Subject: Welding arm to sell with our tables

We make welding tables and power sources and sell them through dealers to small fabrication shops. Their welders are scarce, so we want a six-axis collaborative arm that carries a MIG torch and is taught by hand. We expect to sell 500 a year.

It must carry 5 kg, centred up to 50 mm beyond the tool face, at a reach of 886.5 mm from shoulder axis to last axis. Every joint should do 120°/s and turn 150° each way with torch and hose fitted, unless the table or the arm itself is in the way. Repeatability of ±0.1 mm is enough for our wire. The tool face is ISO 9409-1-50-4-M6. The arm carries our air-cooled 300 A torch, its 20 mm hose and our laser distance sensor.

Our tables have holes for M12 bolts on a 50 mm grid, in tops 6 to 15 mm thick. Base and supply plug must fit in a 300 mm square. Two people lift the arm on, so it may weigh 36 kg complete with base and torch. Our cabinet gives 48 V, fused at 15 A, and CAN through an M23 plug; typical use should be about 200 W.

It works beside people without a fence, so it must stop on contact. When power fails, the loaded tool may sink 50 mm at most. The hand grips must take 200 N, and the torch mount a 150 N knock on the nozzle, without shifting. Grinding dust and splashes call for IP54. Welding current must stay out of the arm's bearings.

Dealers must be able to change one joint with hand tools. We can pay €9,000 an arm, without cabinet.

---

## What the joints must carry

The shoulder's worst case is the arm stretched level. With estimated link masses, its moment is 9.81 × (8.5×0.20 + 3.6×0.63 + 1.4×0.78 + 2.0×0.89 + 5×0.96) = 114 N m. At the first wrist joint, 5 kg at 177 mm and 2 kg at 100 mm give 11 N m. That tenfold gap shapes the arm.

## Layout: one reach, two joint sizes

| Choice | Taken | Alternative and why it loses |
|---|---|---|
| Arm | six joints in series, each with its own motor | A gantry covering 886.5 mm all round is over 1.7 m wide and blocks the table. |
| Joint sizes | three large, three small | All small: 14 N m rated against 114. All large: about 3 kg more at each wrist joint adds some 72 N m, and 186 exceeds the large gear's 140. |
| Wrist | offset, three equal modules | Three axes through one point need special housings, against the price aim. |
| Gear | strain wave, 101:1 | A planetary gear with 3 arcmin of play moves the tool 0.8 mm at full reach. |
| Welding hose | outside, in sliding holders | The large joints' cable tubes have a 15.85 mm bore; the hose is 20 mm. |
| Contact sensing | motor current | Six torque sensors would sense better, but the price aim rules them out. |

The links are 408 and 376 mm, and the wrist adds 102.5: 886.5 mm in all. J2, J3 and J4 are parallel.

## Torque, axis by axis

Gear efficiency is taken as 0.7, so motor torque is joint torque / 70.7.

| Axis | Static need | Gear rated / peak | Motor need / rated |
|---|---|---|---|
| J1 | none on a level table; acceleration only | 140 / 204 N m | – / 2.4 N m |
| J2 | 114 N m | 140 / 204 | 1.6 / 2.4 |
| J3 | 49 N m | 140 / 204 | 0.7 / 2.4 |
| J4 | 11 N m | 14 / 34 | 0.16 / 0.42 |
| J5 | 8 N m | 14 / 34 | 0.11 / 0.42 |
| J6 | 3 N m, load 58 mm off axis | 14 / 34 | 0.04 / 0.42 |

J2 keeps 90 N m below its peak for acceleration. The large joints run at 150°/s, which is 2,525 rpm at a 2,600 rpm motor; the small ones run at 180°/s, 3,030 rpm of 3,800. A crossed roller bearing in each gear unit takes the tilting moment; its rating is to be confirmed with the supplier.

The upper arm tube is 88.9 × 3.18 mm. At the gear's peak its bored ends see 204,000 / 16,570 mm³ = 12 MPa before their screw holes, so stiffness decides: a 76.2 mm tube would bend 1.6 times as much. The forearm carries less and gets that smaller tube.

## Holding the arm when the power goes

A friction brake on the motor shaft would need a magnet to overcome its full clamping force, 190 N in a large joint. Instead, a spring drops a pin between the four teeth of a wheel. The wheel sits between friction washers, so it slips in a stop from speed. Once the motor has taken the load off the pin, a solenoid only has to lift it against about 2 N at most.

The large clutch slips at 190 N × 0.35 × 2 × 16.5 mm = 2.2 N m, or 222 N m at the joint, about twice the static load. The small one slips at 31 N m against 11.

The price is a short drop. The pin may wait a quarter turn of the motor, 90° / 101 = 0.9° at the joint. Over J2, J3 and J4 together that is 0.0156 × (961 + 553 + 177) = 26 mm at the load, plus the fall before the pins land. The clutches then slip as they stop the arm: leaving out gear losses, at J2 by another 15 × 114 / (222 − 114) = 16 mm, and at J3 and J4 by 9 × 49 / (222 − 49) + 3 × 11 / (31 − 11) = 4 mm.

## A hand on the knob

Two 80 mm palm knobs stand on a cross bar behind the torch bracket. 200 N on the far one acts 123.5 mm from the bracket: 24.7 N m. Two M5 screws 10 mm apart hold only about 12 kN × 0.15 × 7 mm = 13 N m by friction, and the 20 mm wide bracket leaves no room to spread them.

So the bar has a tenon, 20 × 11.92 mm and 3.8 high, in a 12 mm slot. Each flank takes 24.7 N m / 13.3 mm = 1.85 kN, about 130 MPa at its end against 240 for the alloy. The bracket's top sits 4 mm deep in a pocket of the adapter for the same reason.

Left dry, the flanks' 0.08 mm of play would let the knob shift by 0.08 / 20 × 123.5 = 0.5 mm once friction slips. Steel-filled epoxy on the flanks takes it up; a press fit would need closer milling, and the slot is open at both ends. The shoulders stay dry and keep their 13 N m of friction, so the epoxy sees 130 × (24.7 − 13) / 24.7 = 62 MPa, against about 80 in compression when cool.

A 150 N knock on the nozzle bends the bracket at the slot with 36.6 N m. Through the bar's screw holes that is 36,600 / 630 mm³ = 58 MPa.

The torch neck is clamped through a laminate sleeve, whose collar and skirt give 11 mm of creepage toward the arc.

## Pieces and processes

A year takes 1,500 housings of each size, which pays for permanent dies but asks for draft and machined seats.

| Pieces | Material | Process |
|---|---|---|
| Housings, foot, elbow bend | A356 aluminium | gravity die cast, turned, milled |
| Arm tubes | 6061-T6 | sawn, turned, drilled |
| Tube ends, motor carriers, front plates | 6061-T6 | turned, drilled |
| Output flanges | 7075-T6 | turned, milled |
| Motor shafts, brake pins | 42CrMo4 | turned, hardened, ground |
| Cable tubes | stainless 304 | turned from tube |
| Brake wheels | spring steel | laser cut |
| Brake bushes | phosphor bronze | turned |
| Caps, collars, hose saddles, lids | PC-ABS | injection moulded |
| Seam bands, slide rings, gaskets | NBR, PTFE, foam | moulded, turned, die cut |
| Table plate | S235 steel | laser cut, drilled |
| Tool flange, adapter | 6061-T6 | turned, milled |
| Bracket, cross bar, neck clamp | 6061-T6 | milled |
| Insulating sleeve | phenolic laminate | turned |
| Circuit boards | FR4 | etched, populated |

Gears, frameless motors, bearings, seals, solenoids, code discs, torch, knobs and sensor are bought.

## Cables through six turning joints

One power pair and one twisted CAN pair run from board to board through the cable tubes. In each joint two grommets grip the loom, about 130 mm apart in the large size, so it twists only between them. The output's code disc reads 19 bits, a step of 0.011 mm at full reach.

Three large joints at rated torque and full speed would draw 3 × 366 W / 0.7 = 1,570 W. The feed gives 48 × 15 = 720 W, so the controller must plan moves within that.

## Building it, and changing a joint

Each motor cartridge is built aside, slid into its housing and closed with gear, output flange and boards. Modules are joined from the foot outward: plugs, spring dowels, radial screws, slide ring, rubber band. The uneven dowel spacing lets a seam close one way only.

To change a joint, band, slide ring and screws come off, the dowels are driven inward and the seam opens. There is room for only one spent set behind the new one, so a seam can't be opened a second time until a way to draw spent dowels from their blind holes is worked out; at the forearm's wrist end the spent dowels then stand 1.5 mm into the bore.

## Check against the brief

| Target | Verdict |
|---|---|
| Reach 886.5 mm | met |
| 5 kg, 50 mm off the face | met statically: 114 of 140 N m, 11 of 14 |
| 120°/s | met one joint at a time, 150 and 180; joint moves are limited by the 15 A feed |
| 150° each way, dressed | missed: J6 is held to 120° by the hose, J3 to 145° folding backward; bare joints turn 175°. Moving the torch outward doesn't cure J6: to pass J5's housing at 150° the hose must run (38 + 10) / sin 30° = 96 mm off J6's axis, and on one side J5's port is in the way there; question to the buyer: do 120° and 145° suffice? |
| ±0.1 mm | to be tested |
| 36 kg | met, 32.2 kg estimated |
| 300 mm square | met, 250 × 263 mm with the plug |
| 50 mm grid, 6 to 15 mm top | met: bolts on a 200 mm square, M12 × 45; a 15 mm top leaves 12.3 mm for the 10.8 mm nut |
| Tool face, M23 supply | met: four M6 on a 50 mm circle, 31.5 mm recess; 28 A socket |
| Torch, hose, sensor | met |
| About 200 W | to be tested |
| Stop on contact | to be tested |
| 50 mm sink | to be tested, with worn friction washers too; the pins' gaps use 26, the clutches some 20 more, which leaves 4 for the fall before the pins land. Wear of 0.1 mm can take a sixth of the clutch force; the slip is then some 30 and the total 56 even without that fall, a miss unless the gear losses make up for it. Work these in before release, and a power cut during a downward move too, as the sums start from rest; if they fail, the disc springs or the wheels' teeth must change |
| 200 N on a grip | the flanks and the epoxy that fills their play hold by the sums; the epoxy on a bracket warm from welding, and the knob's stud, to be tested |
| 150 N on the nozzle | the bracket's section holds by the sum. At the adapter 150 N × 295 mm = 44 N m is just where two screws with 12 kN let the joint gape (12 kN × 22 / 6 mm), so it needs larger screws or a deeper foot. The torch's copper neck sees 20 N m / 206 mm³ = 98 MPa, too much for soft copper: its temper is to be settled with the supplier, and the clamp's grip worked out for 7.3 N m of twist. All to be tested |
| IP54 | to be tested |
| Welding current | sleeve fitted; insulation to be tested. The foot is bolted to the table through a steel plate, without insulation, and the forearm is bonded to the cabinet's earth, so stray return current through the joints is to be worked out, and the plate insulated if need be |
| Joint change by dealers | hand tools suffice for a seam's first opening, not yet for a second; to be tried |
| 500 a year | met by the processes chosen |
| €9,000 | not costed; served by repeated modules, current sensing and castings |

Known weak spots:

- There are no hard stops. If J3 folds past its limit, the hose can be pinched against J1's cap, and only software prevents that. J3's limit is therefore watched by two channels, as is usual on collaborative arms: two controllers on its drive board each compare both code discs. The first brakes the drive; the second silences the board on the CAN bus, at which the cabinet cuts the 48 V and the pins drop. The watch's safety rating, and the room that a stop from full speed needs beyond 145°, are to be checked.
- The CAN pair's twist needs a life test.
- The bonding lead's bend between the hose holders is not yet shown to be gentle enough.
- Solenoid pull and encoder gap must be checked on first samples.

design.py (build123d, millimetres) builds the pieces and their assembly, and ends with product, the parts list, where each made piece names the folder of its shop programs. Its other words: bodies: what moves as one, the first standing still; joins: how the copies of a body hold; joints: a tree, each at 0 in the pose drawn; stops: copies that meet at the end of a range; couples: gears, screws, belts and cables; springs: their two ends; order: each copy with the way it comes from, and how far; show: about six seconds of the product at work; stands: false if it is held, hung or bolted down; mounted: what a wall, door or bench holds; part_of: the larger machine; yearly: how many are made in a year; spec: the ratings, loads, sizes and flows of such a product; drives: what moves each axis; tools: tool points with their payload; unit: two parts of one bought reducer or screw; harnesses: wires and cables with their ends, holds and runs, cut to length. Part 1 of 4:

FILE: design.py
"""Six-axis collaborative welding arm, 5 kg payload, 886.5 reach, with a hand-guided MIG torch."""
import functools
from math import asin, cos, degrees, pi, radians, sin, tan
from types import SimpleNamespace

from build123d import *


# ---------------------------------------------------------------- axes
SHOULDER_HEIGHT = 122  # mounting face to J2
SHOULDER_OFFSET = 140.5  # J1 to the upper arm
UPPER_ARM = 408  # J2 to J3
ELBOW_OFFSET = 121.5  # upper arm to forearm
FOREARM = 376  # J3 to J4
WRIST_OFFSET = 102.5  # J4 to J5, and J5 to J6
FLANGE_OFFSET = 94  # J5 to the tool face
TRAVEL = 175  # of each axis, both ways from the upright arm
POSE = (7, 0, 90, 0, -90, 30)
RATIO = 101  # flexspline of 200 teeth held, circular spline of 202 driving
EFFICIENCY = 0.7  # of a greased strain wave gear with its seals, under load

# ---------------------------------------------------------------- general
FIT = 0.04  # play of a spigot, off the shaft
CLOSE = 0.01  # play of the pilots that centre a wave generator in its gear, and of dowels
DRIVEN = 0.02  # interference of a dowel
TIGHT = 0.08  # interference of fits on insulators
BOND = 0.1  # play of a bonded seat
BEARING_FIT = 0.005  # on the radius: journals k5, the floating seat H7
BREAK = 0.3  # broken edge
LEAD_IN = 0.5  # chamfer of bores and spigots
SPOT = 1  # depth of a spot face on a casting
DRAFT = 1.2
PITCH = {2: 0.4, 2.5: 0.45, 3: 0.5, 4: 0.7, 5: 0.8, 6: 1, 8: 1.25, 12: 1.75}
CLEAR = {2: 2.4, 2.5: 2.9, 3: 3.4, 4: 4.5, 5: 5.5, 6: 6.6, 8: 9, 12: 13.5}
HEAD = {2: 3.8, 2.5: 4.5, 3: 5.5, 4: 7, 5: 8.5, 6: 10, 8: 13}  # ISO 4762
KEY = {2: 1.5, 2.5: 2, 3: 2.5, 4: 3, 5: 4, 6: 5, 8: 6}
COUNTERBORE = {2: 4.2, 2.5: 5, 3: 6.5, 4: 8, 5: 9.5, 6: 11}
DOWEL_D, DOWEL_LENGTH = 6, 12

# ---------------------------------------------------------------- joint modules
# A module's z is its axis, with the output toward -z and the cap toward +z; its side port lies along +x.
MODULE_SIZES = dict(  # (J1 to J3, J4 to J6)
    name=("Large", "Small"),
    dia=(120, 76), nose=(66, 45),  # housing, and its end at the output
    port_d=(117, 74), port=(66, 50),  # side port, and its shoulder
    rim=(45, 31.5), slant=(15, 11),  # the cap's seat: height on the axis, angle
    crease_z=(-24, -22), crease_r=(65, 54),  # the arched step above the output
    cap_top=(82, 60), cap_round=(8, 5), well=(7.4, 6.4),
    seam=(8.5, 7.5), band_d=(118, 75.4), band_bore=(112.2, 70.9),  # rubber band between two links, as moulded
    wall=(4.5, 3.5), cap_wall=(2.5, 2), pocket=(46, 29), window=(56, 36),  # walls; the port's floor and cable window
    lip_d=(108, 67), spigot_d=(100, 62), reach=(5, 5.5), ring_bore=(112.6, 70.5),  # a port takes the next output flange
    screw=(4, 3), port_screws=(10, 8), port_screw=(12, 8), output_screw=(25, 20), gear_screws=(12, 8), gear_screw=(45, 30),
    seam_dowel=((3, 10), (2.5, 6)), dowel_angles=((9, 63, 135, 189, 243, 297), (56, 191, 304)),  # unevenly spaced, so that a seam closes one way only
    frame=(25, 14), gear_d=(110, 70), gear_pcd=(102, 64), pitch_d=(63.5, 35.6), flex_wall=(0.8, 0.5), brim=(3, 2.5),  # strain wave unit
    spline_d=(85, 50), spline_w=(10, 6), output_pcd=(77, 44), output_thread=(8, 6), cam_w=(7, 4),
    race_d=(88, 53), race_w=(20, 14), roller=(3, 2),  # crossed roller bearing
    cord=(1.5, 1), front_oring=(67, 37), rear_oring=(91, 55),
    shaft_d=(30, 17), shaft_bore=(21, 11), hub_d=(28, 16), flat=(12.8, 7.2), tip_d=(25, 14), shoulder_d=(33, 19),  # motor shaft
    clip=(1.5, 1), clip_groove=(26.6, 15.2), ramp=(0.4, 0.2),  # DIN 471; rise of the cones that lead bearings and seal on
    stop_ring=((2.18, 0.64), (1.4, 0.46)), stop_groove=((28.9, 0.8), (16.3, 0.6)),  # spiral ring before the front bearing: wall and thickness; its groove
    bearing=("6806", "6803"), bearing_d=(42, 26), bearing_w=(7, 5), land_d=(33.8, 19.9), web_bore=(35, 21), wave=(2, 1.4),
    seal_d=(37, 23), tip_seal_d=(32, 20), seal_w=(4, 3),  # lip seals
    plate=(7, 4), boss_d=(58, 36), boss=(2, 2.5), seal_hub=(43, 26.4),  # front plate
    retainer=(3.04, 1.9), retainer_pcd=(50, 30.8), retainer_screw=((3, 12), (2, 8)),
    cartridge_screw=((2.5, 8), (2, 4)), cartridge_sink=(4, 2.5), stack_dowel=((3, 20), (2.5, 12)),  # they close and clock the motor cartridge
    carrier_d=(91, 55), carrier_flange=(6, 3), back_wall=(8, 5), ledge=(13, 8),  # motor carrier, and the housing's ledge for it
    stator_d=(85, 50), stack=(23, 14), coil=(5.5, 4), stator_rim=(2.2, 1.6), gap_d=(63, 35), rotor_bore=(51, 26), stack_z=(-15, -10),
    play=(0.08, 0.05),  # of the turned spigots in ports and housings
    shrink=(0.09, 0.08), tube_tight=(0.04, 0.03),  # interference of the stator, which lasts at 80 C, and of the cable tube
    coil_r=(37, 21.5), lead_hole=(7, 4.5), lead_slot=(12, 8), lead_angle=(210, 225),  # the motor's coils, and their leads' way between two gear screws
    star_r=(33, 18.5), star_root=(19, 13), tooth=((7, 2.6), (3.4, 2)), tooth_round=(4, 2), friction_d=(38, 26),  # brake wheel and its friction washers
    clutch_sheet=(0.5, 0.35), clutch_free=(1.4, 0.8), clutch_fitted=(1, 0.5),  # the disc spring that presses them
    brake=("Large brake", "Brake"), pin_tail=(5, 3), pin_shank=(7, 4), pin_collar=(13, 8), pin_stub=(4, 3),  # brake pin
    pin_reach=(5, 2), bush_d=(8, 5), bush_head=(11, 7), bush_tight=(0.035, 0.03),  # its tail's end below the carrier's back, and its bush
    spring_d=(8.5, 5.5), spring_wire=(0.5, 0.3), spring_free=(9.5, 9), spring_coils=(3.5, 4.5),  # 1.95 (0.65) N on the lifted pin, 1.07 (0.32) N on the dropped one
    solenoid_d=(16, 12), solenoid_top=(25, 22.5), solenoid_feet=(23, 19), pole=(21.5, 19.5), plunger_d=(7, 4.5),
    disc_d=(56, 28), pole_pairs=(64, 32), post_r=(38.5, 22.5), reader_post=(15, 14),  # code discs, and the reading board's standoffs
    tube_d=(19.05, 9.525), tube_wall=(1.6, 1.6), tube_seat=(18.5, 9),  # cable tube
    tube_bearing=("ET2418", "MR128"), tube_journal=(18, 8), tube_bearing_d=(24, 12), tube_bearing_w=(4, 3.5),  # its rear bearing
    loom_d=(3.8, 3),  # bore of the grommets that grip a loom at both ends of the tube
    pillar=(3, 2.5), pillar_r=(51, 31), pillar_h=(60, 46), post_h=(20, 14), board_r=(54.5, 34), notch=(9, 6),  # drive board
    port_plug=((21, -1), (12, 9)), tube_plug=((-38, -6), (-16, -6)), motor_plug=((-13, -25), (-11.5, -15.5)), brake_plug=((-9, 37), (-21, 17)),  # its sockets
    encoder_plug=((30, 24), (15.5, 18.5)), spare_plug=((-31, 8.5), (-23.5, 4)), reader_plug=(36, 18.5),
)
STANDOFF_ANGLES = (60, 180, 300)
ENCODER_ANGLE, BRAKE_ANGLE, DISC_ANGLE, MOTOR_ANGLE = 32, 120, 155, 215
PORT_NOTCH, PORT_CAN_PLUG, TUBE_CAN_PLUG = (15, 15), (33, 12), (-12, -12)  # a loom's plug passes the notch
BOARD, READER_SCREW, THERMISTOR_PLUG = 1.6, 2.5, (-30, -38)
PEG_D, PEG_PITCH = 1.7, 2.5  # Molex Nano-Fit sockets, which are placed by their pegs
SHELF_ANGLE, SHELF_R, SHELF_SIDES, SHELF, SHELF_BOSS, SHELF_SCREW = 320, 29.5, (-12, 22), 5, 7, (41, 17.5)  # cools a large drive board
PAD_SIZE, PAD_R, PAD_FREE, PAD, PAD_LAND = (19, 22), 40, 2, 1.5, 1  # the thermal pad on it, squeezed by a quarter
STAR, STAR_TEETH, STAR_PLAY, STAR_LIFT, FRICTION = 1.9, 4, 0.2, 4.1, 1  # brake wheel and friction washers
DISC, DISC_PLAY, DISC_LIP, DISC_SCREW, TUBE_FLAT = 4, 0.02, 0.6, (2, 3), 0.25  # code discs
READ_CHIP, READ_GAP, POST_SPOT = 0.9, 0.4, 6.5  # the iC-MU's height and working gap, and the spot faces that set it
POLE_WIDTH, TRACK_GAP = 1.28, 3.6  # of the iC-MU's master track, and from it to the nonius track
PIN_EDGE, PIN_STUB, PIN_STROKE, PIN_PLAY, PIN_SEAT = 0.1, 4, 2.5, 0.05, 3  # brake pin, and its bush's top above the carrier
COLLAR_TOP = STAR_LIFT + 2 * PIN_STROKE
SPRING_SEAT, SOLENOID_LEG, SOLENOID_LEADS = COLLAR_TOP + 4, 8, 50  # above the carrier; the leads leave at an angle, inside the housing's ledge
PLUNGER_PLAY, RESIDUAL, STEM_D, STEM_TOP, STEM_KNOB = 0.5, 0.2, 1.5, 37, 4  # the plunger's play, its washer and its release stem
SOLENOID_OHMS, SOLENOID_HOLD = 72, 0.1  # a pulse of the full 48 V lifts the pin, and a chopped current of so many amperes holds it
GEAR_PILOT, SEAL_RELIEF = 1.2, 0.1
GROMMET_RIM, GROMMET_SHANK = 1.5, 4
UPSTAND, CAP_PLAY = 5, 0.2  # the housing's spigot in its cap
GASKET_FREE, GASKET = 3, 2  # closed-cell foam, squeezed by a third
CAP_BEAD, CAP_BEAD_H, CAP_WASHER, CREASE = 0.8, 2, 0.5, 0.5
STATOR_SCREW = 2.5
SLIDE_GAP = 2.4
TALL_CAP, SCOOP_Z, SCOOP_X, SCOOP_W, FACET_Z, FACET_X, SERVICE_X = 117, 85, -26, 28, 72, -20, -19.5  # the cap of J6
TALL_POSTS, CAP_CORNER = (40, 30), 1  # its standoffs, and the radius of its inside corners


def module(column):
    """One column of sizes, with the levels along the axis that follow from them."""
    j = SimpleNamespace(**{key: pair[column] for key, pair in MODULE_SIZES.items()})
    j.lip = j.seam - 0.5
    j.face_z = -j.nose - j.seam - j.reach
    j.tip_seal_z = -j.nose - 1.5 - j.seal_w
    j.tube_z = j.tip_seal_z - 1
    j.race_z = -j.nose + j.spline_w
    j.output_head_z = j.race_z + j.output_thread - 1 - j.output_screw
    j.cam_z = j.race_z - 0.3 - j.cam_w
    j.hub_z = j.race_z + 3
    j.gear_head_z = j.race_z + j.screw / 2
    j.brim_z = j.race_z + j.race_w + 1
    j.plate_z = j.brim_z + j.brim
    j.carrier_z = j.plate_z + j.plate
    j.retainer_z = j.carrier_z + j.boss
    j.front_bearing_z = j.retainer_z - j.bearing_w
    j.seal_z = j.front_bearing_z - 1.2 - j.seal_w
    j.seat_z = j.carrier_z + j.carrier_flange
    j.ledge_z = j.seat_z + j.ledge
    j.stack_top = j.stack_z + j.stack
    j.wall_z = j.stack_top + j.back_wall
    j.back_z = j.wall_z + j.back_wall
    j.star_z = j.back_z + STAR_LIFT
    j.clutch_z = j.star_z - FRICTION
    j.clutch_spring_z = j.star_z + STAR + FRICTION
    j.rear_clip_z = j.clutch_spring_z + j.clutch_fitted
    j.motor_disc_z = j.rear_clip_z + j.clip
    j.shaft_end = j.motor_disc_z + DISC
    j.tube_bearing_z = j.shaft_end - j.tube_bearing_w
    j.reader_z = j.shaft_end + READ_GAP + READ_CHIP
    j.post_z = j.reader_z - j.reader_post
    j.sensor_r = j.pole_pairs * POLE_WIDTH / pi - TRACK_GAP / 2
    j.output_disc_z = j.reader_z + BOARD + READ_CHIP + READ_GAP
    j.tube_end = j.output_disc_z + DISC - DISC_LIP
    j.tube_bore = j.tube_d - 2 * j.tube_wall
    j.tube_flat = j.tube_journal / 2 - TUBE_FLAT
    j.brim_bore = j.rear_oring - 2
    j.pillar_z = j.ledge_z - SPOT
    j.board_z = j.pillar_z + j.pillar_h
    j.pin_r = j.star_r + 0.5 + j.pin_shank / 2
    j.stop_groove_z = j.front_bearing_z - j.stop_ring[1] - 0.04
    j.spigot_thread = 2.25 * j.screw + 0.25
    return j


LARGE, SMALL = module(0), module(1)

# ---------------------------------------------------------------- plate, foot and links
PLATE_SIDE, PLATE, PLATE_BOLTS, PLATE_CORNER = 250, 12.7, 200, 4  # suits a welding table's 50 grid
TABLE_BOLT, TABLE_WASHER, TABLE_SHEET = 45, 2.5, 12  # the nuts go under a table top of 6 to 15
TABLE_TOP = TABLE_BOLT - TABLE_WASHER - PLATE  # the bolts reach so far below the plate
FOOT_D, FOOT_FLANGE, FOOT_BARREL, FOOT_PCD = 170, 19, 118, 148
FOOT_SHOULDER = SHOULDER_HEIGHT - LARGE.nose - LARGE.seam
FOOT_FLOOR, EARTH_X = 6, 30
FOOT_PIN_HOLE, FOOT_PIN_DEPTH, FOOT_SLOT = DOWEL_D + 0.02, DOWEL_LENGTH / 2 + 1, 8  # a hole and a slot take the plate's dowels
INLET_Z, INLET_Y, INLET_SEAT, INLET_THREAD = 18, 57, 28.5, 20  # M23 socket with an M20 x 1.5 shank
UPPER_TUBE_D, FOREARM_TUBE_D = 88.9, 76.2
TUBE_WALL, UPPER_SEAT, FOREARM_SEAT, TUBE_LAP = 3.18, 83, 70.2, 30
UPPER_END, FOREARM_END, END_WALL = 11, 10, 6.5  # a tube starts so far beyond the port's shoulder
UPPER_SPIGOT_WALL, FOREARM_SPIGOT_WALL = 19, 8  # a collar doesn't seal, so the upper arm's port screws and dowels sit in blind holes
UPPER_SCREW_Z, FOREARM_SCREW_Z = 6, 14  # from the tube's end
COLLAR_H, COLLAR_TOP_D, COLLAR_WALL, COLLAR_SCREW_Z, COLLAR_NOTCH, COLLAR_ANGLES = 20, 95, 2.4, 12, 7, (102, 174)
COLLAR_GATE = (3.5, 1.2)  # a pad on the side of the rim, where the gate is cut off clear of the seam band
UPPER_TUBE = UPPER_ARM - 2 * (LARGE.port + UPPER_END)
BEND_PORT, BEND_END, BEND_SECTIONS = ELBOW_OFFSET - LARGE.nose - LARGE.seam, 78, 12
BEND_WALL, BEND_PORT_WALL, BEND_END_WALL = 4, 10, 8
FOREARM_TUBE = FOREARM - BEND_END - SMALL.port - FOREARM_END

# ---------------------------------------------------------------- tool flange: ISO 9409-1-50-4-M6
FLANGE_D, FLANGE_LENGTH = 74, FLANGE_OFFSET - SMALL.nose - SMALL.seam
FLANGE_SEAM_Z, FLANGE_SEAM_W, FLANGE_SEAM_D = -12, 0.8, 73.4  # the fine line round it
ISO_SPIGOT, ISO_PCD, ISO_RECESS, ISO_STEP, ISO_THREAD = 63, 50, 31.5, 6, 9
TOOL_FLOOR, TOOL_BOARD_D, TOOL_SCREW_R, TOOL_SOCKET_Z, TOOL_SOCKET_Y, TOOL_SOCKET_SEAT = -25.5, 56, 24, -14.5, 36.2, 17
SOCKET_SHANK, TOOL_SHANK, LOCK_NUT = 7, 11.5, (13, 4)  # the tool socket is turned until its plug points down, and locked
TOOL_PLUGS = (1, -6), (-15, -9)

# ---------------------------------------------------------------- welding set, from the middle of the tool face; the torch lies toward -x
ADAPTER_D, ADAPTER, ADAPTER_SPIGOT, ADAPTER_SINK = 78, 14, 4, 2
BRACKET_W, BRACKET_T, BRACKET_EDGE, BRACKET_X, BRACKET_FOOT_X = 20, 22, 1.5, -21, -34
BRACKET_KNEE, BRACKET_ANKLE, BRACKET_END, BRACKET_SCREWS = -111, -158, -180, 11
TORCH_X, TORCH_D, TORCH_TOP, RELIEF_TOP, TORCH_SCREW_Z = -58, 21, 2, 55, -90
NECK_D, NECK_BEND_Z, NECK_R, NECK_ANGLE, NECK_RUN, NOZZLE_D, NOZZLE, NOZZLE_RING = 13, -175, 70, 22, 33, 22, 83, 10
CLAMP_Z, CLAMP_H, CLAMP_D, CLAMP_BORE, CLAMP_TONGUE, CLAMP_EAR, CLAMP_EAR_W, CLAMP_SLIT, PINCH_X, CLAMP_SCREWS = -174, 14, 26, 18, 8, -19, 16, 1.5, -14, 10
SLEEVE_COLLAR, SLEEVE_SKIRT, SLEEVE_TOP = (24, 1.5), (16, 4), 6  # across and long: 11 of creepage toward the arc, 8.5 inside the torch
BAR_X, BAR_Z, BAR_SIDE, BAR_SCREWS = (-118, 24), -65, 22.2, 10
LET_IN, FLANK_PLAY = 4, 0.08  # cross bar into bracket, and bracket into adapter: their flanks take the twist of a hand on the knob, and epoxy fills their play
BRACKET_TOP = LET_IN - ADAPTER
BAR_SLOT, TENON_H = 12, LET_IN - 0.2  # the bar seats on its shoulders, with its tenon clear of the slot's floor
BRACKET_POCKET, BRACKET_POCKET_R = (BRACKET_W + FLANK_PLAY, BRACKET_T + 0.2), 1.8  # it fits the bracket's sides, and clears front, back and corners
KNOB_D, KNOB_T, KNOB_NECK, KNOB_OFFSET, KNOB_LOCK = 80, 25, 14, 6, 7
SENSOR_X, SENSOR_Z, SENSOR_SIZE, SENSOR_BEVEL, SENSOR_SCREWS_Z = -55, -25, (22, 20, 48), 7, (-22, -42)
SENSOR_PLATE, SENSOR_PLATE_X, SENSOR_PLATE_Z, SENSOR_PLATE_SCREWS_Z = 3.04, (-66, -11), (-52, -19), (-36, -45)
SENSOR_NOTCH = (13, 9)  # lets the adapter's screw back out
SWITCH_X, SWITCH_Z, SWITCH_T, SWITCH_SCREWS_X = (-10, 32), (-80, -19), 24, -2
SWITCH_OUTLET = (20, -60)  # of its cable, in the rear face
HOSE_D, HOSE_WAY, BONDING_D, EYE = 20, 25, 5, (-15, -11)  # the hose slides and turns in its holders
HOLDER_LENGTH, HOLDER_W, HOLDER_RISE, HOLDER_WALL, HOLDER_LID, HOLDER_SCREWS = 50, 54, 24, 3, 3, (41, 37)
BAND_W, BAND_T = 12, 0.7
FOREARM_HOLDER, FOREARM_HOLDER_ANGLE, UPPER_HOLDER, UPPER_HOLDER_ANGLE = 130, 19, 206, 88

UP, DOWN = (Align.CENTER, Align.CENTER, Align.MIN), (Align.CENTER, Align.CENTER, Align.MAX)
CUT = Mode.SUBTRACT


# ================================================================ features
def polar(r, angle, z=0):
    return (r * cos(radians(angle)), r * sin(radians(angle)), z)


def spaced(count, start=0):
    return [start + k * 360 / count for k in range(count)]


def between(count):
    return spaced(count, 180 / count)


def circle_of(r, angles, z=0, flip=False):
    """Places on a bolt circle; flipped ones face -z."""
    return [Rot(Z=a) * Pos(r, 0, z) * Rot(X=180 * flip) for a in angles]


def around(r, angles, z):
    """Places on a cylinder, facing outward."""
    return [Rot(Z=a) * Pos(r, 0, z) * Rot(Y=90) for a in angles]


def facing(at, way):
    return Plane(at, z_dir=way).location


def chamfered(corners):
    """An outline from corners (r, z), or (r, z, chamfer)."""
    points = []
    for k, corner in enumerate(corners):
        here = Vector(corner[:2])
        if len(corner) == 2:
            points.append(here)
        else:
            points += [here + (Vector(other[:2]) - here).normalized() * corner[2] for other in (corners[k - 1], corners[(k + 1) % len(corners)])]
    return [(p.X, p.Y) for p in points]


def turn(corners, at=Location(), mode=Mode.ADD):
    """Revolves a half section about the z of a place."""
    with BuildSketch(Plane(at * Plane.XZ.location)) as half:
        Polygon(*chamfered(corners), align=None)
    return revolve(half.sketch, at.z_axis, mode=mode)


def ring(bore, dia, z, height, edge=0, mode=Mode.ADD):
    broken = (edge,) if edge else ()
    return turn([(bore / 2, z), (dia / 2, z, *broken), (dia / 2, z + height, *broken), (bore / 2, z + height)], mode=mode)


def drill(places, dia, depth):
    with Locations(*places):
        Cylinder(dia / 2, depth, align=DOWN, mode=CUT)


def tap_blind(places, size, depth):
    """A thread, and its core hole three pitches deeper."""
    drill(places, size, depth)
    drill(places, size - PITCH[size], depth + 3 * PITCH[size])


def hexagon(flats, z, height, mode=Mode.ADD):
    with BuildSketch(Plane.XY.offset(z)) as outline:
        RegularPolygon(flats / 2, 6, major_radius=False, rotation=30)
    extrude(outline.sketch, height, mode=mode)


def lip_corners(j, z=0):
    """The lip that takes an output flange, from its shoulder over the top into the bore."""
    return [(j.lip_d / 2, z), (j.lip_d / 2, z + j.lip, BREAK), (j.spigot_d / 2, z + j.lip, LEAD_IN)]


def port_screws(j, socket=Location()):
    return [socket * place for place in around(j.lip_d / 2, between(j.port_screws), j.lip / 2)]


def seam_dowels(j, socket=Location(), dia=0):
    """Radial spring dowels, 1.5 diameters from the lip's edge: they clock a seam, and take its torque and tilting moment in shear."""
    return [socket * place for place in around((dia or j.lip_d) / 2, j.dowel_angles, j.lip - 1.5 * j.seam_dowel[0])]


def drill_lip(j, socket=Location()):
    for places, dia in ((port_screws(j, socket), CLEAR[j.screw]), (seam_dowels(j, socket), j.seam_dowel[0])):
        drill(places, dia, (j.lip_d - j.spigot_d) / 2 + 1)


def dowel_seat(j):
    """To part a seam its dowels are driven on into the spigot, which has room for a second set behind them."""
    return 2 * j.seam_dowel[1] - (j.lip_d - j.spigot_d) / 2 + 0.5


def drill_spigot(j, socket=Location()):
    r, floor = j.seam_dowel[0] / 2, -dowel_seat(j)
    for place in seam_dowels(j, socket, j.spigot_d):
        turn([(0, floor - 0.6 * r), (r, floor), (r, 0), (0, 0)], place, CUT)


def side_port(x):
    return Plane((x, 0, 0), x_dir=(0, 0, 1), z_dir=(1, 0, 0)).location


def rim_plane(j, lift=0):
    return Plane(Pos(Z=j.rim) * Rot(Y=-j.slant) * Pos(Z=lift))


def gear_holes(j, z, flip=True):
    return circle_of(j.gear_pcd / 2, between(j.gear_screws), z, flip)


def output_holes(j, z):
    return circle_of(j.output_pcd / 2, spaced(j.port_screws), z, flip=True)


def retainer_holes(j, z, flip=True):
    return circle_of(j.retainer_pcd / 2, spaced(3), z, flip)


def cartridge_screws(j, z):
    return circle_of(j.gear_pcd / 2, spaced(2, 90), z, flip=True)


def stack_dowel(j, z):
    """One dowel clocks gear, front plate, carrier and housing."""
    return circle_of(j.gear_pcd / 2, [0], z, flip=True)


def brake_place(j):
    return Rot(Z=BRAKE_ANGLE) * Pos(j.pin_r, 0, j.back_z)


def solenoid_feet(j, place=Location(), z=0):
    return [place * Pos(0, side * j.solenoid_feet / 2, z) for side in (-1, 1)]


def peg_holes(plug, columns=2, angle=0):
    return [Pos(*plug, BOARD) * Rot(Z=angle) * Pos(Y=side * (columns - 1) * PEG_PITCH / 2) for side in (-1, 1)]


PAD_SEAT = Rot(Z=SHELF_ANGLE) * Pos(PAD_R, 0, LARGE.board_z - PAD)
SHELF_SEAT = Rot(Z=SHELF_ANGLE) * Pos(*SHELF_SCREW, LARGE.board_z)


# ================================================================ housings and covers
def crease(j):
    """From the side the step is an arc. It is cut along the port's axis, so that its face is square or leans open all round the barrel."""
    r, centre = j.dia / 2, j.crease_z - j.crease_r
    arch = [(y, centre + (j.crease_r ** 2 - r ** 2 + y ** 2) ** 0.5) for y in (k * (r + 1) / 10 for k in range(-10, 11))]
    with BuildPart() as relief:
        with BuildSketch(Plane.YZ):
            with BuildLine():
                Spline(*arch)
                Polyline(arch[-1], (r + 1, centre), (-r - 1, centre), arch[0])
            make_face()
        extrude(amount=j.dia, both=True)
        with BuildSketch(Plane.XZ):
            Polygon((-2, 0), (j.dia - 2, -j.dia), (j.dia, 0), align=None)
        extrude(amount=j.dia, both=True, mode=CUT)
        ring(j.dia - 2 * CREASE, j.dia + 1, -j.nose - 5, j.nose, mode=Mode.INTERSECT)
    return relief.part


def housing_skin(j, stock=0):
    """The T of barrel and side port; stock stands on the faces that are machined."""
    with BuildPart() as skin:
        with Locations((0, 0, -j.nose - stock)):
            Cylinder(j.dia / 2, j.nose + j.cap_top, align=UP, rotation=(0, 0, 180))
        with Locations(side_port(0)):
            Cylinder(j.port_d / 2, j.port + stock, align=UP)
        fillet(skin.edges().filter_by(GeomType.BSPLINE), 2)
        add(crease(j), mode=CUT)
        with Locations(side_port(j.port)):
            Cylinder(j.lip_d / 2 + stock, j.lip + stock, align=UP)
        split(bisect_by=rim_plane(j, UPSTAND + stock), keep=Keep.BOTTOM)
        add(cap_rebate(j, stock), mode=CUT)
    return skin.part


def heat_shelf(stock=0):
    """Cast on a large housing's wall under the power stage, with a land for the thermal pad and a boss that holds the board down beside it."""
    top = LARGE.board_z - PAD - PAD_LAND
    with BuildPart() as shelf:
        with BuildSketch(Plane(Rot(Z=SHELF_ANGLE) * Pos(Z=top))):
            with Locations((SHELF_R, SHELF_SIDES[0])):
                RectangleRounded(LARGE.dia / 2 - SHELF_R, SHELF_SIDES[1] - SHELF_SIDES[0], 2, align=Align.MIN)
        extrude(amount=-SHELF)
        with Locations(PAD_SEAT * Pos(Z=stock)):
            Box(*PAD_SIZE, PAD_LAND + stock, align=DOWN)
        with Locations(SHELF_SEAT * Pos(Z=stock)):
            Cylinder(SHELF_BOSS / 2, PAD + PAD_LAND + stock, align=DOWN)
    return shelf.part


def housing_room(j, stock=0, prints=1):
    """Gear room, motor room, the slot in which the motor's leads pass the ledge, and the port's pocket with its cable window."""
    front, top, throat = -j.nose - stock - prints, j.cap_top + prints, j.carrier_d / 2 + 0.5 - stock
    with BuildPart() as room:
        with Locations(side_port(j.pocket)):
            Cylinder(j.spigot_d / 2 - 1.5, j.port + j.lip + stock + prints - j.pocket, align=UP)
        fillet(room.edges().sort_by(Axis.X)[0], 3)
        Cylinder(j.gear_d / 2 + min(j.wall, 4) - 0.2, 2 * j.dia, mode=CUT)
        high = 0.36 * j.spigot_d
        with BuildSketch(Plane.YZ):
            with Locations((0, (j.ledge_z + 0.5 + high) / 2)):
                RectangleRounded(j.window, high - j.ledge_z - 0.5, j.window / 4)
        extrude(amount=j.dia / 2 + 1)
        turn([(0, front), (j.gear_d / 2 - stock, front), (j.gear_d / 2 - stock, j.seat_z - stock), (throat, j.seat_z - stock),
              (throat, j.ledge_z), (j.dia / 2 - j.wall, j.ledge_z), (j.dia / 2 - j.wall, top), (0, top)])
        with BuildSketch(Plane(Rot(Z=j.lead_angle) * Pos(Z=j.ledge_z))):
            RectangleRounded(j.gear_d / 2 - 2, j.lead_slot, j.lead_slot / 4, align=(Align.MIN, Align.CENTER))
        extrude(amount=-j.ledge - stock)
        if j is LARGE:
            add(heat_shelf(stock), mode=CUT)
    return room.part


def gear_bore_corners(j):
    return [(j.gear_d / 2 + 2, -j.nose), (j.gear_d / 2, -j.nose, LEAD_IN), (j.gear_d / 2, j.seat_z),
            (j.carrier_d / 2 + 0.5, j.seat_z, LEAD_IN), (j.carrier_d / 2 + 0.5, j.ledge_z)]


def bore_port(j, socket):
    """The port's bore and the lip's chamfers."""
    r, outer, depth = j.spigot_d / 2, j.lip_d / 2, -j.reach - 0.5
    turn([(0, depth), (r, depth), (r, j.lip - LEAD_IN), (r + LEAD_IN, j.lip), (0, j.lip)], socket, CUT)
    turn([(outer - BREAK, j.lip), (outer + 1, j.lip - 1 - BREAK), (outer + 1, j.lip)], socket, CUT)


def upstand_circle(j):
    """Centre and radius of the spigot that locates gasket and cap; the cap's draft sets it a little off the axis."""
    r, draft = j.dia / 2 - j.cap_wall, tan(radians(DRAFT))
    return -r * tan(radians(j.slant)) * draft, r - UPSTAND * draft - CAP_PLAY / 2


def cap_rebate(j, stock=0):
    """What is milled away round that spigot, down to the gasket's seat."""
    x, r = upstand_circle(j)
    with BuildPart() as spigot:
        with Locations((x, 0, 0)):
            Cylinder(r + stock, j.cap_top, align=UP)
        split(bisect_by=rim_plane(j, UPSTAND + stock), keep=Keep.BOTTOM)
        if not stock:
            chamfer(spigot.edges().filter_by(GeomType.ELLIPSE), BREAK)
    with BuildPart() as rebate:
        Cylinder(j.dia / 2 + 3, j.cap_top, align=UP)
        split(bisect_by=rim_plane(j, stock), keep=Keep.TOP)
        add(spigot.part, mode=CUT)
    return rebate.part


def pillar_seats(j):
    return circle_of(j.pillar_r, STANDOFF_ANGLES, j.ledge_z)


def make_housing(j):
    with BuildPart() as housing:
        add(housing_skin(j))
        add(housing_room(j), mode=CUT)
        turn([(0, -j.nose - 1), (j.gear_d / 2 + 2, -j.nose - 1), *gear_bore_corners(j), (0, j.ledge_z)], mode=CUT)
        bore_port(j, side_port(j.port))
        drill_lip(j, side_port(j.port))
        drill(gear_holes(j, j.seat_z), j.screw, j.ledge)
        drill(stack_dowel(j, j.seat_z), j.stack_dowel[0] + 0.1, j.ledge)
        drill(pillar_seats(j), j.pillar, j.ledge)
        drill(pillar_seats(j), j.pillar + 4, SPOT)
        if j is LARGE:
            drill([SHELF_SEAT], j.pillar, PAD + PAD_LAND + SHELF)
    return housing.part


def cap_form(j, tall=False, inset=0):
    """A cap's outside, or with its wall as inset the room inside it."""
    top = (TALL_CAP if tall else j.cap_top) - inset
    radius = lambda z: j.dia / 2 - inset - (z - j.rim) * tan(radians(DRAFT))
    with BuildPart() as form:
        Cone(radius(0), radius(top), top, align=UP)
        fillet(form.edges().sort_by(Axis.Z)[-1], j.cap_round + 4 * tall - inset)
        if tall:
            with BuildSketch(Plane.XZ):
                with Locations((1.1 * inset, 0)):
                    Polygon((-j.dia / 2 - 1, FACET_Z), (FACET_X, TALL_CAP + 1), (-j.dia, TALL_CAP + 1), (-j.dia, FACET_Z), align=None)
            extrude(amount=j.dia, both=True, mode=CUT)
            if inset:
                fillet(form.edges(Select.NEW), CAP_CORNER)
            with BuildPart(mode=CUT) as scoop:
                with BuildSketch(Plane.XY.offset(SCOOP_Z - inset)):
                    with Locations((SCOOP_X - SCOOP_W / 2, 0)):
                        SlotCenterToCenter(SCOOP_W, SCOOP_W + 2 * inset)
                extrude(amount=TALL_CAP - SCOOP_Z + 5, taper=-3)
                fillet(scoop.edges().group_by(Axis.Z)[0], CAP_CORNER + inset)
            if inset:
                fillet(form.edges(Select.NEW), CAP_CORNER)
    return form.part


def cap_seats(j, tall=False):
    """Where a cap's three bosses stand on their standoffs."""
    heights = [sum(TALL_POSTS), TALL_POSTS[0], sum(TALL_POSTS)] if tall else [j.post_h] * 3
    return [Rot(Z=a) * Pos(j.pillar_r, 0, j.board_z + BOARD + h) for a, h in zip(STANDOFF_ANGLES, heights)]


def cap_room(j, tall=False):
    with BuildPart() as room:
        add(cap_form(j, tall, j.cap_wall))
        for seat in cap_seats(j, tall):
            with BuildSketch(Plane(seat * Pos(X=5))):
                SlotCenterToCenter(10, j.well + 1.3 * j.cap_wall)
            extrude(amount=10, taper=-2, mode=CUT)
    return room.part


def cap_outside(j, tall=False):
    """A cap as one solid, with the bead at its rim and its screw wells."""
    with BuildPart() as cap:
        Cone(j.dia / 2 + CAP_BEAD + j.rim * tan(radians(DRAFT)), j.dia / 2 + CAP_BEAD - j.rim * tan(radians(DRAFT)), 2 * j.rim, align=UP)
        split(bisect_by=rim_plane(j, GASKET + CAP_BEAD_H), keep=Keep.BOTTOM)
        add(cap_form(j, tall))
        split(bisect_by=rim_plane(j, GASKET), keep=Keep.TOP)
        wells = [seat * Pos(Z=j.cap_wall) for seat in cap_seats(j, tall)]
        with Locations(*wells):
            Cone(j.well / 2, j.well / 2 + 0.3, 8, align=UP, mode=CUT)
        drill(wells, CLEAR[j.pillar], j.cap_wall)
        if tall:
            drill([Pos(SERVICE_X, 0, SCOOP_Z)], 8.2, j.cap_wall)
    return cap.part


def make_cap(j, tall=False):
    with BuildPart() as cap:
        add(cap_outside(j, tall))
        add(cap_room(j, tall), mode=CUT)
    return cap.part


def make_gasket(j):
    (x, bore), stretch = upstand_circle(j), 1 / cos(radians(j.slant))
    with BuildPart() as gasket:
        with BuildSketch():
            with Locations((x * stretch + GASKET / 2 * tan(radians(j.slant)), 0)):
                for r, mode in ((j.dia / 2 + CAP_BEAD, Mode.ADD), (bore, CUT)):
                    Ellipse(r * stretch, r, mode=mode)
        extrude(amount=GASKET_FREE)
    return gasket.part


def make_seam_band(j):
    """It is stretched 2% over the slide ring, and its two lips are pressed 0.2 by the faces of the seam."""
    r, outer = j.band_bore / 2, j.band_d / 2
    side = [(r, 0.3), (r + 0.3, -0.2), (r + 0.6, -0.2), (r + 1.1, 0.3), (outer, 0.3)]
    with BuildPart() as band:
        turn([*side, *[(x, j.seam - z) for x, z in reversed(side)]])
        fillet(band.edges().filter_by(GeomType.CIRCLE).group_by(SortBy.RADIUS)[-1], 0.6)
    return band.part


def make_slide_ring(j):
    """A split PTFE ring over the port screws, under the rubber band."""
    with BuildPart() as slide:
        ring(j.ring_bore, j.ring_bore + 2, 0, j.seam - 0.4)
        with Locations((j.ring_bore / 2, 0, 0)):
            Box(6, SLIDE_GAP, j.seam, align=UP, mode=CUT)
    return slide.part


# ================================================================ made pieces inside a joint
def output_flange_corners(j):
    spigot, collar, spline, seat = (j.spigot_d - j.play) / 2, j.lip_d / 2 - 0.5, j.spline_d / 2 + 0.01, j.tube_seat / 2
    groove, groove_z, top = j.front_oring / 2 + j.cord, -j.nose - 0.8 * j.cord, -j.nose + 2.5
    return [(seat, j.face_z, LEAD_IN), (spigot, j.face_z, 1), (spigot, -j.nose - 0.5), (collar, -j.nose - 0.5, BREAK), (collar, top, BREAK),
            (spline, top, LEAD_IN), (spline, -j.nose), (groove, -j.nose), (groove, groove_z), (j.tip_seal_d / 2, groove_z, BREAK),
            (j.tip_seal_d / 2, j.tip_seal_z), (j.tip_d / 2 + 1, j.tip_seal_z), (j.tip_d / 2 + 1, j.tube_z), (seat, j.tube_z)]


def output_socket(j):
    """Where the shoulder of the next link's port lies."""
    return Pos(Z=-j.nose - j.seam)


def spigot_threads(j, socket=Location()):
    return [socket * place for place in around(j.spigot_d / 2, between(j.port_screws), j.lip / 2)]


def make_output_flange(j):
    with BuildPart() as flange:
        turn(output_flange_corners(j))
        drill(output_holes(j, j.face_z), CLEAR[j.screw], -j.nose - j.face_z)
        drill(output_holes(j, j.face_z), COUNTERBORE[j.screw], j.output_head_z - j.face_z)
        tap_blind(spigot_threads(j, output_socket(j)), j.screw, j.spigot_thread)
        drill_spigot(j, output_socket(j))
    return flange.part


def cable_tube_corners(j):
    """Pressed into the output flange; its rear end slides into a bearing in the motor shaft, and the output disc sits on its end face."""
    bore, r, front, rear = j.tube_bore / 2, j.tube_d / 2, (j.tube_seat + j.tube_tight) / 2, (j.tube_journal - CLOSE) / 2
    return [(bore, j.face_z, BREAK), (front, j.face_z, BREAK), (front, j.tube_z), (r, j.tube_z + LEAD_IN), (r, j.tube_bearing_z - 2),
            (rear, j.tube_bearing_z - 1), (rear, j.tube_end, BREAK), (bore, j.tube_end, 0.2)]


def make_cable_tube(j):
    with BuildPart() as tube:
        turn(cable_tube_corners(j))
        with Locations((j.tube_flat + 2, 0, j.output_disc_z)):  # flat for the disc's set screw
            Box(4, j.tube_d, DISC, align=UP, mode=CUT)
    return tube.part


def front_plate_corners(j):
    """Both pilots and the bearing's seat run true to each other: one enters the flexspline's brim, the other the carrier."""
    rim, pilot, seal_floor = (j.gear_d - j.play) / 2, (j.stator_d - j.shrink - CLOSE) / 2, j.seal_z + j.seal_w
    gear_pilot, gear_z = (j.brim_bore - CLOSE) / 2, j.plate_z - GEAR_PILOT
    return [(j.seal_d / 2, j.seal_z, BREAK), (j.seal_hub / 2, j.seal_z, BREAK), (j.seal_hub / 2, gear_z), (gear_pilot, gear_z, BREAK),
            (gear_pilot, j.plate_z), (rim, j.plate_z, BREAK),
            (rim, j.carrier_z, BREAK), (pilot, j.carrier_z), (pilot, j.carrier_z + 1.5, BREAK), (j.boss_d / 2, j.carrier_z + 1.5),
            (j.boss_d / 2, j.retainer_z), (j.bearing_d / 2, j.retainer_z, BREAK), (j.bearing_d / 2, j.front_bearing_z),
            (j.web_bore / 2, j.front_bearing_z), (j.web_bore / 2, seal_floor), (j.seal_d / 2, seal_floor)]


def make_front_plate(j):
    with BuildPart() as plate:
        turn(front_plate_corners(j))
        drill(gear_holes(j, j.plate_z), CLEAR[j.screw], j.plate)
        drill(retainer_holes(j, j.plate_z), CLEAR[j.retainer_screw[0]], j.plate + j.boss)
        drill(retainer_holes(j, j.plate_z - GEAR_PILOT), COUNTERBORE[j.retainer_screw[0]], GEAR_PILOT)
        drill(cartridge_screws(j, j.plate_z), CLEAR[j.cartridge_screw[0]], j.plate)
        drill(cartridge_screws(j, j.plate_z), COUNTERBORE[j.cartridge_screw[0]], j.cartridge_sink)
        drill(stack_dowel(j, j.plate_z), j.stack_dowel[0] - DRIVEN, j.plate)
    return plate.part


def make_retainer(j):
    with BuildPart() as retainer:
        ring(j.web_bore + 1.5, j.boss_d, 0, j.retainer)
        drill(retainer_holes(j, 0), j.retainer_screw[0], j.retainer)
    return retainer.part


def carrier_corners(j):
    bore, rim, room, hub = (j.stator_d - j.shrink) / 2, (j.gear_d - j.play) / 2, j.stator_d / 2 - j.stator_rim + 1, j.bearing_d / 2 + 2.5
    spring_z, top = j.wall_z + j.bearing_w + j.wave, j.clutch_z - 0.6
    return [(bore, j.carrier_z, LEAD_IN), (rim, j.carrier_z, BREAK), (rim, j.seat_z, LEAD_IN), (j.carrier_d / 2, j.seat_z),
            (j.carrier_d / 2, j.back_z, LEAD_IN), (hub, j.back_z), (hub, top, BREAK), (j.web_bore / 2, top), (j.web_bore / 2, spring_z),
            (j.bearing_d / 2 + BEARING_FIT, spring_z), (j.bearing_d / 2 + BEARING_FIT, j.wall_z, BREAK), (room, j.wall_z), (room, j.stack_top), (bore, j.stack_top)]


def stator_screw(j, r):
    return around(r, [270], j.stack_top - 4)


def motor_leads(j, r):
    """They leave by the carrier's side, clear of the brake wheel."""
    return around(r, [j.lead_angle], (j.stack_top + j.wall_z) / 2)


def reader_posts(j, z):
    return circle_of(j.post_r, STANDOFF_ANGLES, z)


def make_carrier(j):
    with BuildPart() as carrier:
        turn(carrier_corners(j))
        drill(gear_holes(j, j.carrier_z), CLEAR[j.screw], j.carrier_flange)
        drill(cartridge_screws(j, j.carrier_z), j.cartridge_screw[0], j.carrier_flange)
        drill(stack_dowel(j, j.carrier_z), j.stack_dowel[0] + 0.1, j.carrier_flange)
        drill(reader_posts(j, j.back_z), READER_SCREW, j.back_wall)
        drill(reader_posts(j, j.back_z), POST_SPOT, j.back_z - j.post_z)
        drill(motor_leads(j, j.carrier_d / 2), j.lead_hole, 6)
        drill([brake_place(j)], j.bush_d, j.back_wall)
        drill(solenoid_feet(j, brake_place(j)), 2, j.back_wall)
        drill(stator_screw(j, j.carrier_d / 2), STATOR_SCREW, 4)
    return carrier.part

def shaft_corners(j, stock=0):
    """Each bearing comes over a cone and a relieved land, so that it is pressed on its own seat only and spares the seal's track; stock is ground off."""
    tip, hub, track, journal = (d / 2 + stock for d in (j.tip_d, j.hub_d - CLOSE, j.shaft_d - SEAL_RELIEF, j.shaft_d + 2 * BEARING_FIT))
    bore, seat, pocket = j.shaft_bore / 2, (j.rotor_bore - FIT) / 2, j.tube_bearing_d / 2 - BEARING_FIT
    shoulder, collar, hub_start = j.shoulder_d / 2, j.rotor_bore / 2 + 1.5, j.cam_z - j.clip - 1.6
    front, rear, cone = j.front_bearing_z, j.wall_z + j.bearing_w, 3 * j.ramp
    return [(bore, j.tip_seal_z, BREAK), (tip, j.tip_seal_z, LEAD_IN), (tip, hub_start), (hub, hub_start, BREAK), (hub, j.hub_z),
            (track - j.ramp, j.hub_z), (track, j.hub_z + cone), (track, front - 1), (journal, front),
            (journal, j.retainer_z), (shoulder, j.retainer_z), (shoulder, j.stack_z - 2), (seat, j.stack_z - 2, LEAD_IN), (seat, j.stack_top + 2),
            (collar, j.stack_top + 2), (collar, j.stack_top + 3.5), (shoulder, j.stack_top + 3.5), (shoulder, j.wall_z), (journal, j.wall_z),
            (journal, rear), (track, rear + 1), (track, j.clutch_z - cone), (track - j.ramp, j.clutch_z), (hub, j.clutch_z), (hub, j.shaft_end, BREAK),
            (pocket, j.shaft_end, BREAK), (pocket, j.tube_bearing_z), (bore, j.tube_bearing_z)]


def circlip_grooves(j):
    """The front walls of the grooves; each is 0.1 wider than its clip."""
    return j.cam_z - j.clip - 0.1, j.rear_clip_z - 0.1


def make_shaft(j):
    with BuildPart() as shaft:
        turn(shaft_corners(j))
        for z in circlip_grooves(j):
            ring(j.clip_groove, j.shaft_d, z, j.clip + 0.1, mode=CUT)
        ring(j.stop_groove[0], j.shoulder_d, j.stop_groove_z, j.stop_groove[1], mode=CUT)
        for z, align in ((j.hub_z, DOWN), (j.clutch_z, UP)):  # flats that drive the wave generator, and the friction washers and code disc
            with Locations((j.flat + 2, 0, z)):
                Box(4, j.shaft_d, 30, align=align, mode=CUT)
    return shaft.part


def flatted_bore(j, play=0):
    with BuildSketch() as bore:
        Circle((j.hub_d + play) / 2)
        with Locations((j.flat + play + 2, 0)):
            Rectangle(4, j.hub_d, mode=CUT)
    return bore.sketch


def make_brake_wheel(j):
    """Hardened strip, loose on the shaft between two dry friction washers that a disc spring presses. With a friction of 0.35 it slips
    at 2.2 N m (0.31 in the wrist): 2 (2.7) times the stretched arm's load, and within the gear's momentary limit.
    The pin stops the wheel itself dead, so it is light, and its tapered teeth spring."""
    (root, tip), r = (width / 2 for width in j.tooth), j.star_root
    with BuildPart() as wheel:
        with BuildSketch() as star:
            Circle(r)
            foot = root + (root - tip) * r / (j.star_r - r)
            with PolarLocations(0, STAR_TEETH, 180 / STAR_TEETH):
                Polygon((0, -foot), (j.star_r, -tip), (j.star_r, tip), (0, foot), align=None)
            Circle(j.star_r, mode=Mode.INTERSECT)
            fillet([corner for corner in star.vertices() if Vector(corner).length < r + 0.1], j.tooth_round)
            fillet([corner for corner in star.vertices() if Vector(corner).length > j.star_r - 0.1], 0.8)
            Circle((j.hub_d + STAR_PLAY) / 2, mode=CUT)
        extrude(amount=STAR)
    return wheel.part


def brake_pin_corners(j, stock=0):
    """Stock is ground off the tail and the stub."""
    tail, stub = (dia / 2 + stock for dia in (j.pin_tail - PIN_PLAY, j.pin_stub + DRIVEN))
    shank, collar, stop, collar_z, top = j.pin_shank / 2, j.pin_collar / 2, PIN_SEAT + PIN_STROKE, STAR_LIFT + PIN_STROKE, COLLAR_TOP + PIN_STUB
    return [(0, -j.pin_reach), (tail, -j.pin_reach, BREAK), (tail, stop), (shank, stop), (shank, collar_z, LEAD_IN), (collar, collar_z, PIN_EDGE),
            (collar, COLLAR_TOP), (stub, COLLAR_TOP), (stub, top, BREAK), (0, top)]


def make_brake_pin(j):
    """Pressed into the solenoid's plunger, and drawn lifted. At full speed its collar sinks 1.4 mm (1 in the wrist) between two teeth of the brake wheel.
    It stands in its bush alone, and its plunger hangs free in the coil, so that the wheel's blow goes into the carrier."""
    with BuildPart() as pin:
        turn(brake_pin_corners(j))
    return pin.part


def brake_bush_corners(j):
    bore, r, head = j.pin_tail / 2, (j.bush_d + j.bush_tight) / 2, j.bush_head / 2
    return [(bore, -j.back_wall), (r, -j.back_wall, BREAK), (r, 0), (head, 0), (head, PIN_SEAT), (bore, PIN_SEAT)]


def make_brake_bush(j):
    """Its head bears the pin close under the brake wheel. Pressing it in takes 0.02 of the pin's play."""
    with BuildPart() as bush:
        turn(brake_bush_corners(j))
    return bush.part


def make_brake_spring(j):
    with BuildPart() as spring:
        ring(j.spring_d - 2 * j.spring_wire, j.spring_d, 0, SPRING_SEAT - COLLAR_TOP)
    return spring.part


def make_reading_board(j):
    r = j.carrier_d / 2 - 0.5
    with BuildPart() as board:
        with BuildSketch():
            Circle(r)
            Circle(j.tube_d / 2 + 1, mode=CUT)
            with Locations(*circle_of(j.pin_r + 10, [BRAKE_ANGLE])):
                SlotCenterToCenter(20, j.solenoid_d + 4, mode=CUT)
        extrude(amount=BOARD)
        drill(circle_of(j.post_r, STANDOFF_ANGLES, BOARD), READER_SCREW + 0.2, BOARD)
    return board.part


def make_drive_board(j):
    with BuildPart() as board:
        with BuildSketch():
            Circle(j.board_r)
            Circle(j.tube_bore / 2, mode=CUT)
            with Locations(*circle_of(j.board_r, (ENCODER_ANGLE, BRAKE_ANGLE, MOTOR_ANGLE))):  # ways for the leads
                Circle(j.notch, mode=CUT)
            with Locations((j.board_r, 0)):
                RectangleRounded(*PORT_NOTCH, 2, mode=CUT)
            with Locations(polar(j.pin_r, BRAKE_ANGLE)):  # the brake's release stem
                Circle(STEM_KNOB / 2 + 0.5, mode=CUT)
        extrude(amount=BOARD)
        drill(circle_of(j.pillar_r, STANDOFF_ANGLES, BOARD), j.pillar + 0.2, BOARD)
        if j is LARGE:
            drill([SHELF_SEAT * Pos(Z=BOARD - j.board_z)], j.pillar + 0.2, BOARD)
            drill(peg_holes(j.spare_plug), PEG_D, BOARD)
        else:
            drill([*peg_holes(j.port_plug), *peg_holes(j.tube_plug), *peg_holes(j.motor_plug, 3)], PEG_D, BOARD)
    return board.part


def make_tool_board():
    with BuildPart() as board:
        Cylinder(TOOL_BOARD_D / 2, BOARD, align=UP)
        drill(circle_of(TOOL_SCREW_R, (90, 270), BOARD), READER_SCREW + 0.2, BOARD)
        drill(peg_holes(TOOL_PLUGS[0], angle=90), PEG_D, BOARD)
    return board.part


# ================================================================ bought pieces inside a joint
def make_circular_spline(j):
    with BuildPart() as spline:
        ring(j.pitch_d + 0.1, j.spline_d, -j.nose, j.spline_w, LEAD_IN)  # its fine teeth are drawn as a smooth face
        drill(output_holes(j, -j.nose), CLEAR[j.screw], j.spline_w)
    return spline.part


def roller_track(j, play=0):
    r, z, half = j.race_d / 2 + 0.25, j.race_z + j.race_w / 2 + 2, j.roller + play
    return [(r - half, z), (r, z - half), (r + half, z), (r, z + half)]


def make_roller_inner_ring(j):
    with BuildPart() as inner:
        bore, top = j.pitch_d / 2 + 1.5, j.race_z + j.race_w
        turn([(bore, j.race_z), (j.race_d / 2, j.race_z, BREAK), (j.race_d / 2, top, BREAK), (bore, top, 1)])
        turn(roller_track(j))  # the crossed rollers, as one ring
        drill(output_holes(j, j.race_z), j.screw, j.output_thread + 1)
    return inner.part


def make_roller_outer_ring(j):
    with BuildPart() as outer:
        ring(j.race_d + 1, j.gear_d - j.play, j.gear_head_z, j.brim_z - j.gear_head_z, BREAK)
        turn(roller_track(j, 0.05), mode=CUT)
        drill(gear_holes(j, j.gear_head_z), CLEAR[j.screw], j.race_w)
    return outer.part


def make_flexspline(j):
    r, t, z, rim = j.pitch_d / 2 - 0.05, j.flex_wall, j.brim_z, j.brim_bore / 2
    with BuildPart() as hat:
        turn([(r - t, -j.nose + 0.5), (r, -j.nose + 0.5), (r, z - 2.5), (r + 2.7, z + 0.2), (rim, z + 0.2), (rim, z), ((j.gear_d - j.play) / 2, z),
              ((j.gear_d - j.play) / 2, j.plate_z, BREAK), (rim, j.plate_z), (rim, z + 0.2 + t), (r + 2.5, z + 0.2 + t), (r - t, z - 2.3)])
        ring(j.rear_oring - 0.4 * j.cord, j.rear_oring + 2.4 * j.cord, j.plate_z - 0.8 * j.cord, j.cord, mode=CUT)
        drill(gear_holes(j, z), CLEAR[j.screw], j.brim)
        drill(stack_dowel(j, z), j.stack_dowel[0] + 0.1, j.brim)
    return hat.part


def make_wave_generator(j):
    dia = j.pitch_d - 2 * j.flex_wall - 0.2
    with BuildPart() as cam:
        ring(j.tip_d - 2, dia, j.cam_z, j.cam_w, BREAK)
        ring(j.tip_d - 2, j.hub_d + 7, j.cam_z, j.hub_z - j.cam_z)
        for z in (j.cam_z, j.cam_z + 0.75 * j.cam_w):  # between the races of its thin bearing
            ring(0.8 * dia, 0.92 * dia, z, j.cam_w / 4, mode=CUT)
        extrude(flatted_bore(j), -j.nose, mode=CUT)
        chamfer(cam.faces().sort_by(Axis.Z)[-1].inner_wires()[0].edges(), 0.1)
    return cam.part


def make_stator(j):
    with BuildPart() as stack:
        ring(j.gap_d, j.stator_d, 0, j.stack, BREAK)
        with PolarLocations(j.gap_d / 2, 18):  # slot mouths
            Box(2.4, 1.2, j.stack, align=UP, mode=CUT)
    return stack.part


def make_windings(j):
    with BuildPart() as windings:
        for z in (-j.coil, j.stack):
            ring(j.gap_d + 2.6, j.stator_d - 2 * j.stator_rim, z, j.coil, 1)
        with Locations((0, 0, -j.coil), (0, 0, j.stack + j.coil)):
            with PolarLocations(j.coil_r, 18, 10):  # between the coils
                Box(14, 1, 1.5 * j.coil, mode=CUT)
    return windings.part


def make_rotor(j):
    r, bore = j.gap_d / 2 - 0.6, j.rotor_bore / 2
    with BuildPart() as rotor:
        turn([(bore, -2, BREAK), (r, -2), (r, j.stack + 2), (bore, j.stack + 2, BREAK)])
        with Locations((0, 0, -2)):
            with PolarLocations(r, 16):  # between the magnets
                Box(r - bore, 0.5, j.stack + 4, align=UP, mode=CUT)
    return rotor.part


def make_ball_ring(bore, land, dia, width, outer):
    ball = min(width / 5, (dia - bore) / 8)
    bore, dia = (land + 0.6, dia) if outer else (bore, land)
    edge = min(BREAK, ball / 4)
    with BuildPart() as race:
        turn([(bore / 2, 0, edge), (dia / 2, 0, edge), (dia / 2, width, edge), (bore / 2, width, edge)])
        with Locations((0, 0, width / 2)):
            Torus(land / 2 + 0.2, ball + 0.02 * outer, mode=CUT if outer else Mode.ADD)  # the balls, as one ring
    return race.part


def make_bearing_ring(j, outer=False):
    return make_ball_ring(j.shaft_d, j.land_d, j.bearing_d, j.bearing_w, outer)


def make_tube_bearing_ring(j, outer=False):
    return make_ball_ring(j.tube_journal, (j.tube_journal + j.tube_bearing_d) / 2 - 0.6, j.tube_bearing_d, j.tube_bearing_w, outer)


def make_friction_washer(j):
    """A steel washer that the shaft's flat drives, lined on the side toward the brake wheel."""
    with BuildPart() as washer:
        Cylinder(j.friction_d / 2, FRICTION, align=UP)
        extrude(flatted_bore(j), FRICTION, mode=CUT)
    return washer.part


def make_clutch_spring(j):
    """Drawn as fitted, on the level part of its curve: 0.1 of wear takes a sixth of its force at most."""
    r, outer, rise = j.hub_d / 2 + 0.2, j.friction_d / 2 - 0.2, j.clutch_fitted - j.clutch_sheet
    with BuildPart() as spring:
        turn([(r, rise), (outer - BREAK, 0), (outer, 0), (outer, j.clutch_sheet), (r + BREAK, j.clutch_fitted), (r, j.clutch_fitted)])
    return spring.part


def make_grommet(j, on_board=False):
    """Slit rubber that grips a loom: in the drive board it has a rim on both sides, in the tube's mouth on one."""
    r, shank, rim = j.loom_d / 2, j.tube_bore / 2 + 0.1, j.tube_bore / 2 + GROMMET_RIM
    foot = [(r, -BOARD - 1, BREAK), (rim, -BOARD - 1, LEAD_IN), (rim, -BOARD), (shank, -BOARD)] if on_board else [
        (r, -GROMMET_SHANK, LEAD_IN), (shank, -GROMMET_SHANK, LEAD_IN)]
    with BuildPart() as grommet:
        turn([*foot, (shank, 0), (rim, 0), (rim, GROMMET_RIM, LEAD_IN), (r, GROMMET_RIM, BREAK)])
    return grommet.part


def make_wave_spring(j):
    sheet, step = j.wave / 4, (j.bearing_d + j.web_bore) / 8
    with BuildPart() as washer:
        with BuildSketch(Plane.XZ):
            crests = [(k * step + flat, (k % 2) * (j.wave - sheet)) for k in range(-3, 4) for flat in (-1, 1)]
            Polygon(*crests, *[(x, z + sheet) for x, z in reversed(crests)], align=None)
        extrude(amount=j.bearing_d, both=True)
        ring(j.web_bore + 0.2, j.bearing_d - 0.4, -1, j.wave + 2, mode=Mode.INTERSECT)
    return washer.part


def make_lip_seal(bore, dia, width):
    """Its open side faces the grease, at +z."""
    with BuildPart() as seal:
        r, outer = bore / 2, dia / 2
        turn([(r + 0.6, 0), (outer, 0, BREAK), (outer, width, BREAK), (outer - 1, width), (outer - 1, 1), (r + 1.3, 1),
              (r + 1, width - 0.3), (r, width - 0.6), (r, width - 1.2)])
    return seal.part


def make_oring(bore, cord):
    with BuildPart() as oring:
        Torus((bore + cord) / 2, cord / 2)
    return oring.part


def make_circlip(j):
    r = j.clip_groove / 2
    with BuildPart() as clip:
        with BuildSketch():
            with Locations((-0.4, 0)):
                Circle(r + j.hub_d / 10 + 0.2)
            with Locations((r + 2, -2.6), (r + 2, 2.6)):
                Circle(2.1)
                Circle(0.85, mode=CUT)
            Circle(r, mode=CUT)
            with Locations((r, 0)):
                Rectangle(12, 1.4, mode=CUT)
        extrude(amount=j.clip)
    return clip.part


def make_stop_ring(j):
    """One turn of flat wire without lugs, in the web between bearing and seal. It stops the shaft against the gear's pull toward the encoder."""
    (wall, thickness), bore = j.stop_ring, j.stop_groove[0]
    with BuildPart() as spiral:
        ring(bore, bore + 2 * wall, -thickness, thickness)
        Box(bore, wall, thickness, align=(Align.MIN, Align.CENTER, Align.MAX), mode=CUT)
    return spiral.part


def make_code_disc(j, output=False):
    """A steel hub with a magnetised nonius track on its upper face. The motor disc is keyed by the shaft's flat and bonded, so that nothing presses
    on the thin wall round the tube bearing; the output disc has a set screw, and a lip that stops on the cable tube's end."""
    with BuildPart() as disc:
        ring(j.tube_journal, j.disc_d, 0, DISC, BREAK)
        ring(j.disc_d - 10.6, j.disc_d - 10, DISC - 0.5, 0.5, mode=CUT)
        if output:
            ring(j.tube_bore + 0.4, j.hub_d, 0, DISC_LIP)
            drill(around(j.disc_d / 2, [0], DISC / 2), DISC_SCREW[0], j.disc_d / 2)
        else:
            extrude(flatted_bore(j, DISC_PLAY), DISC, mode=CUT)
    return disc.part
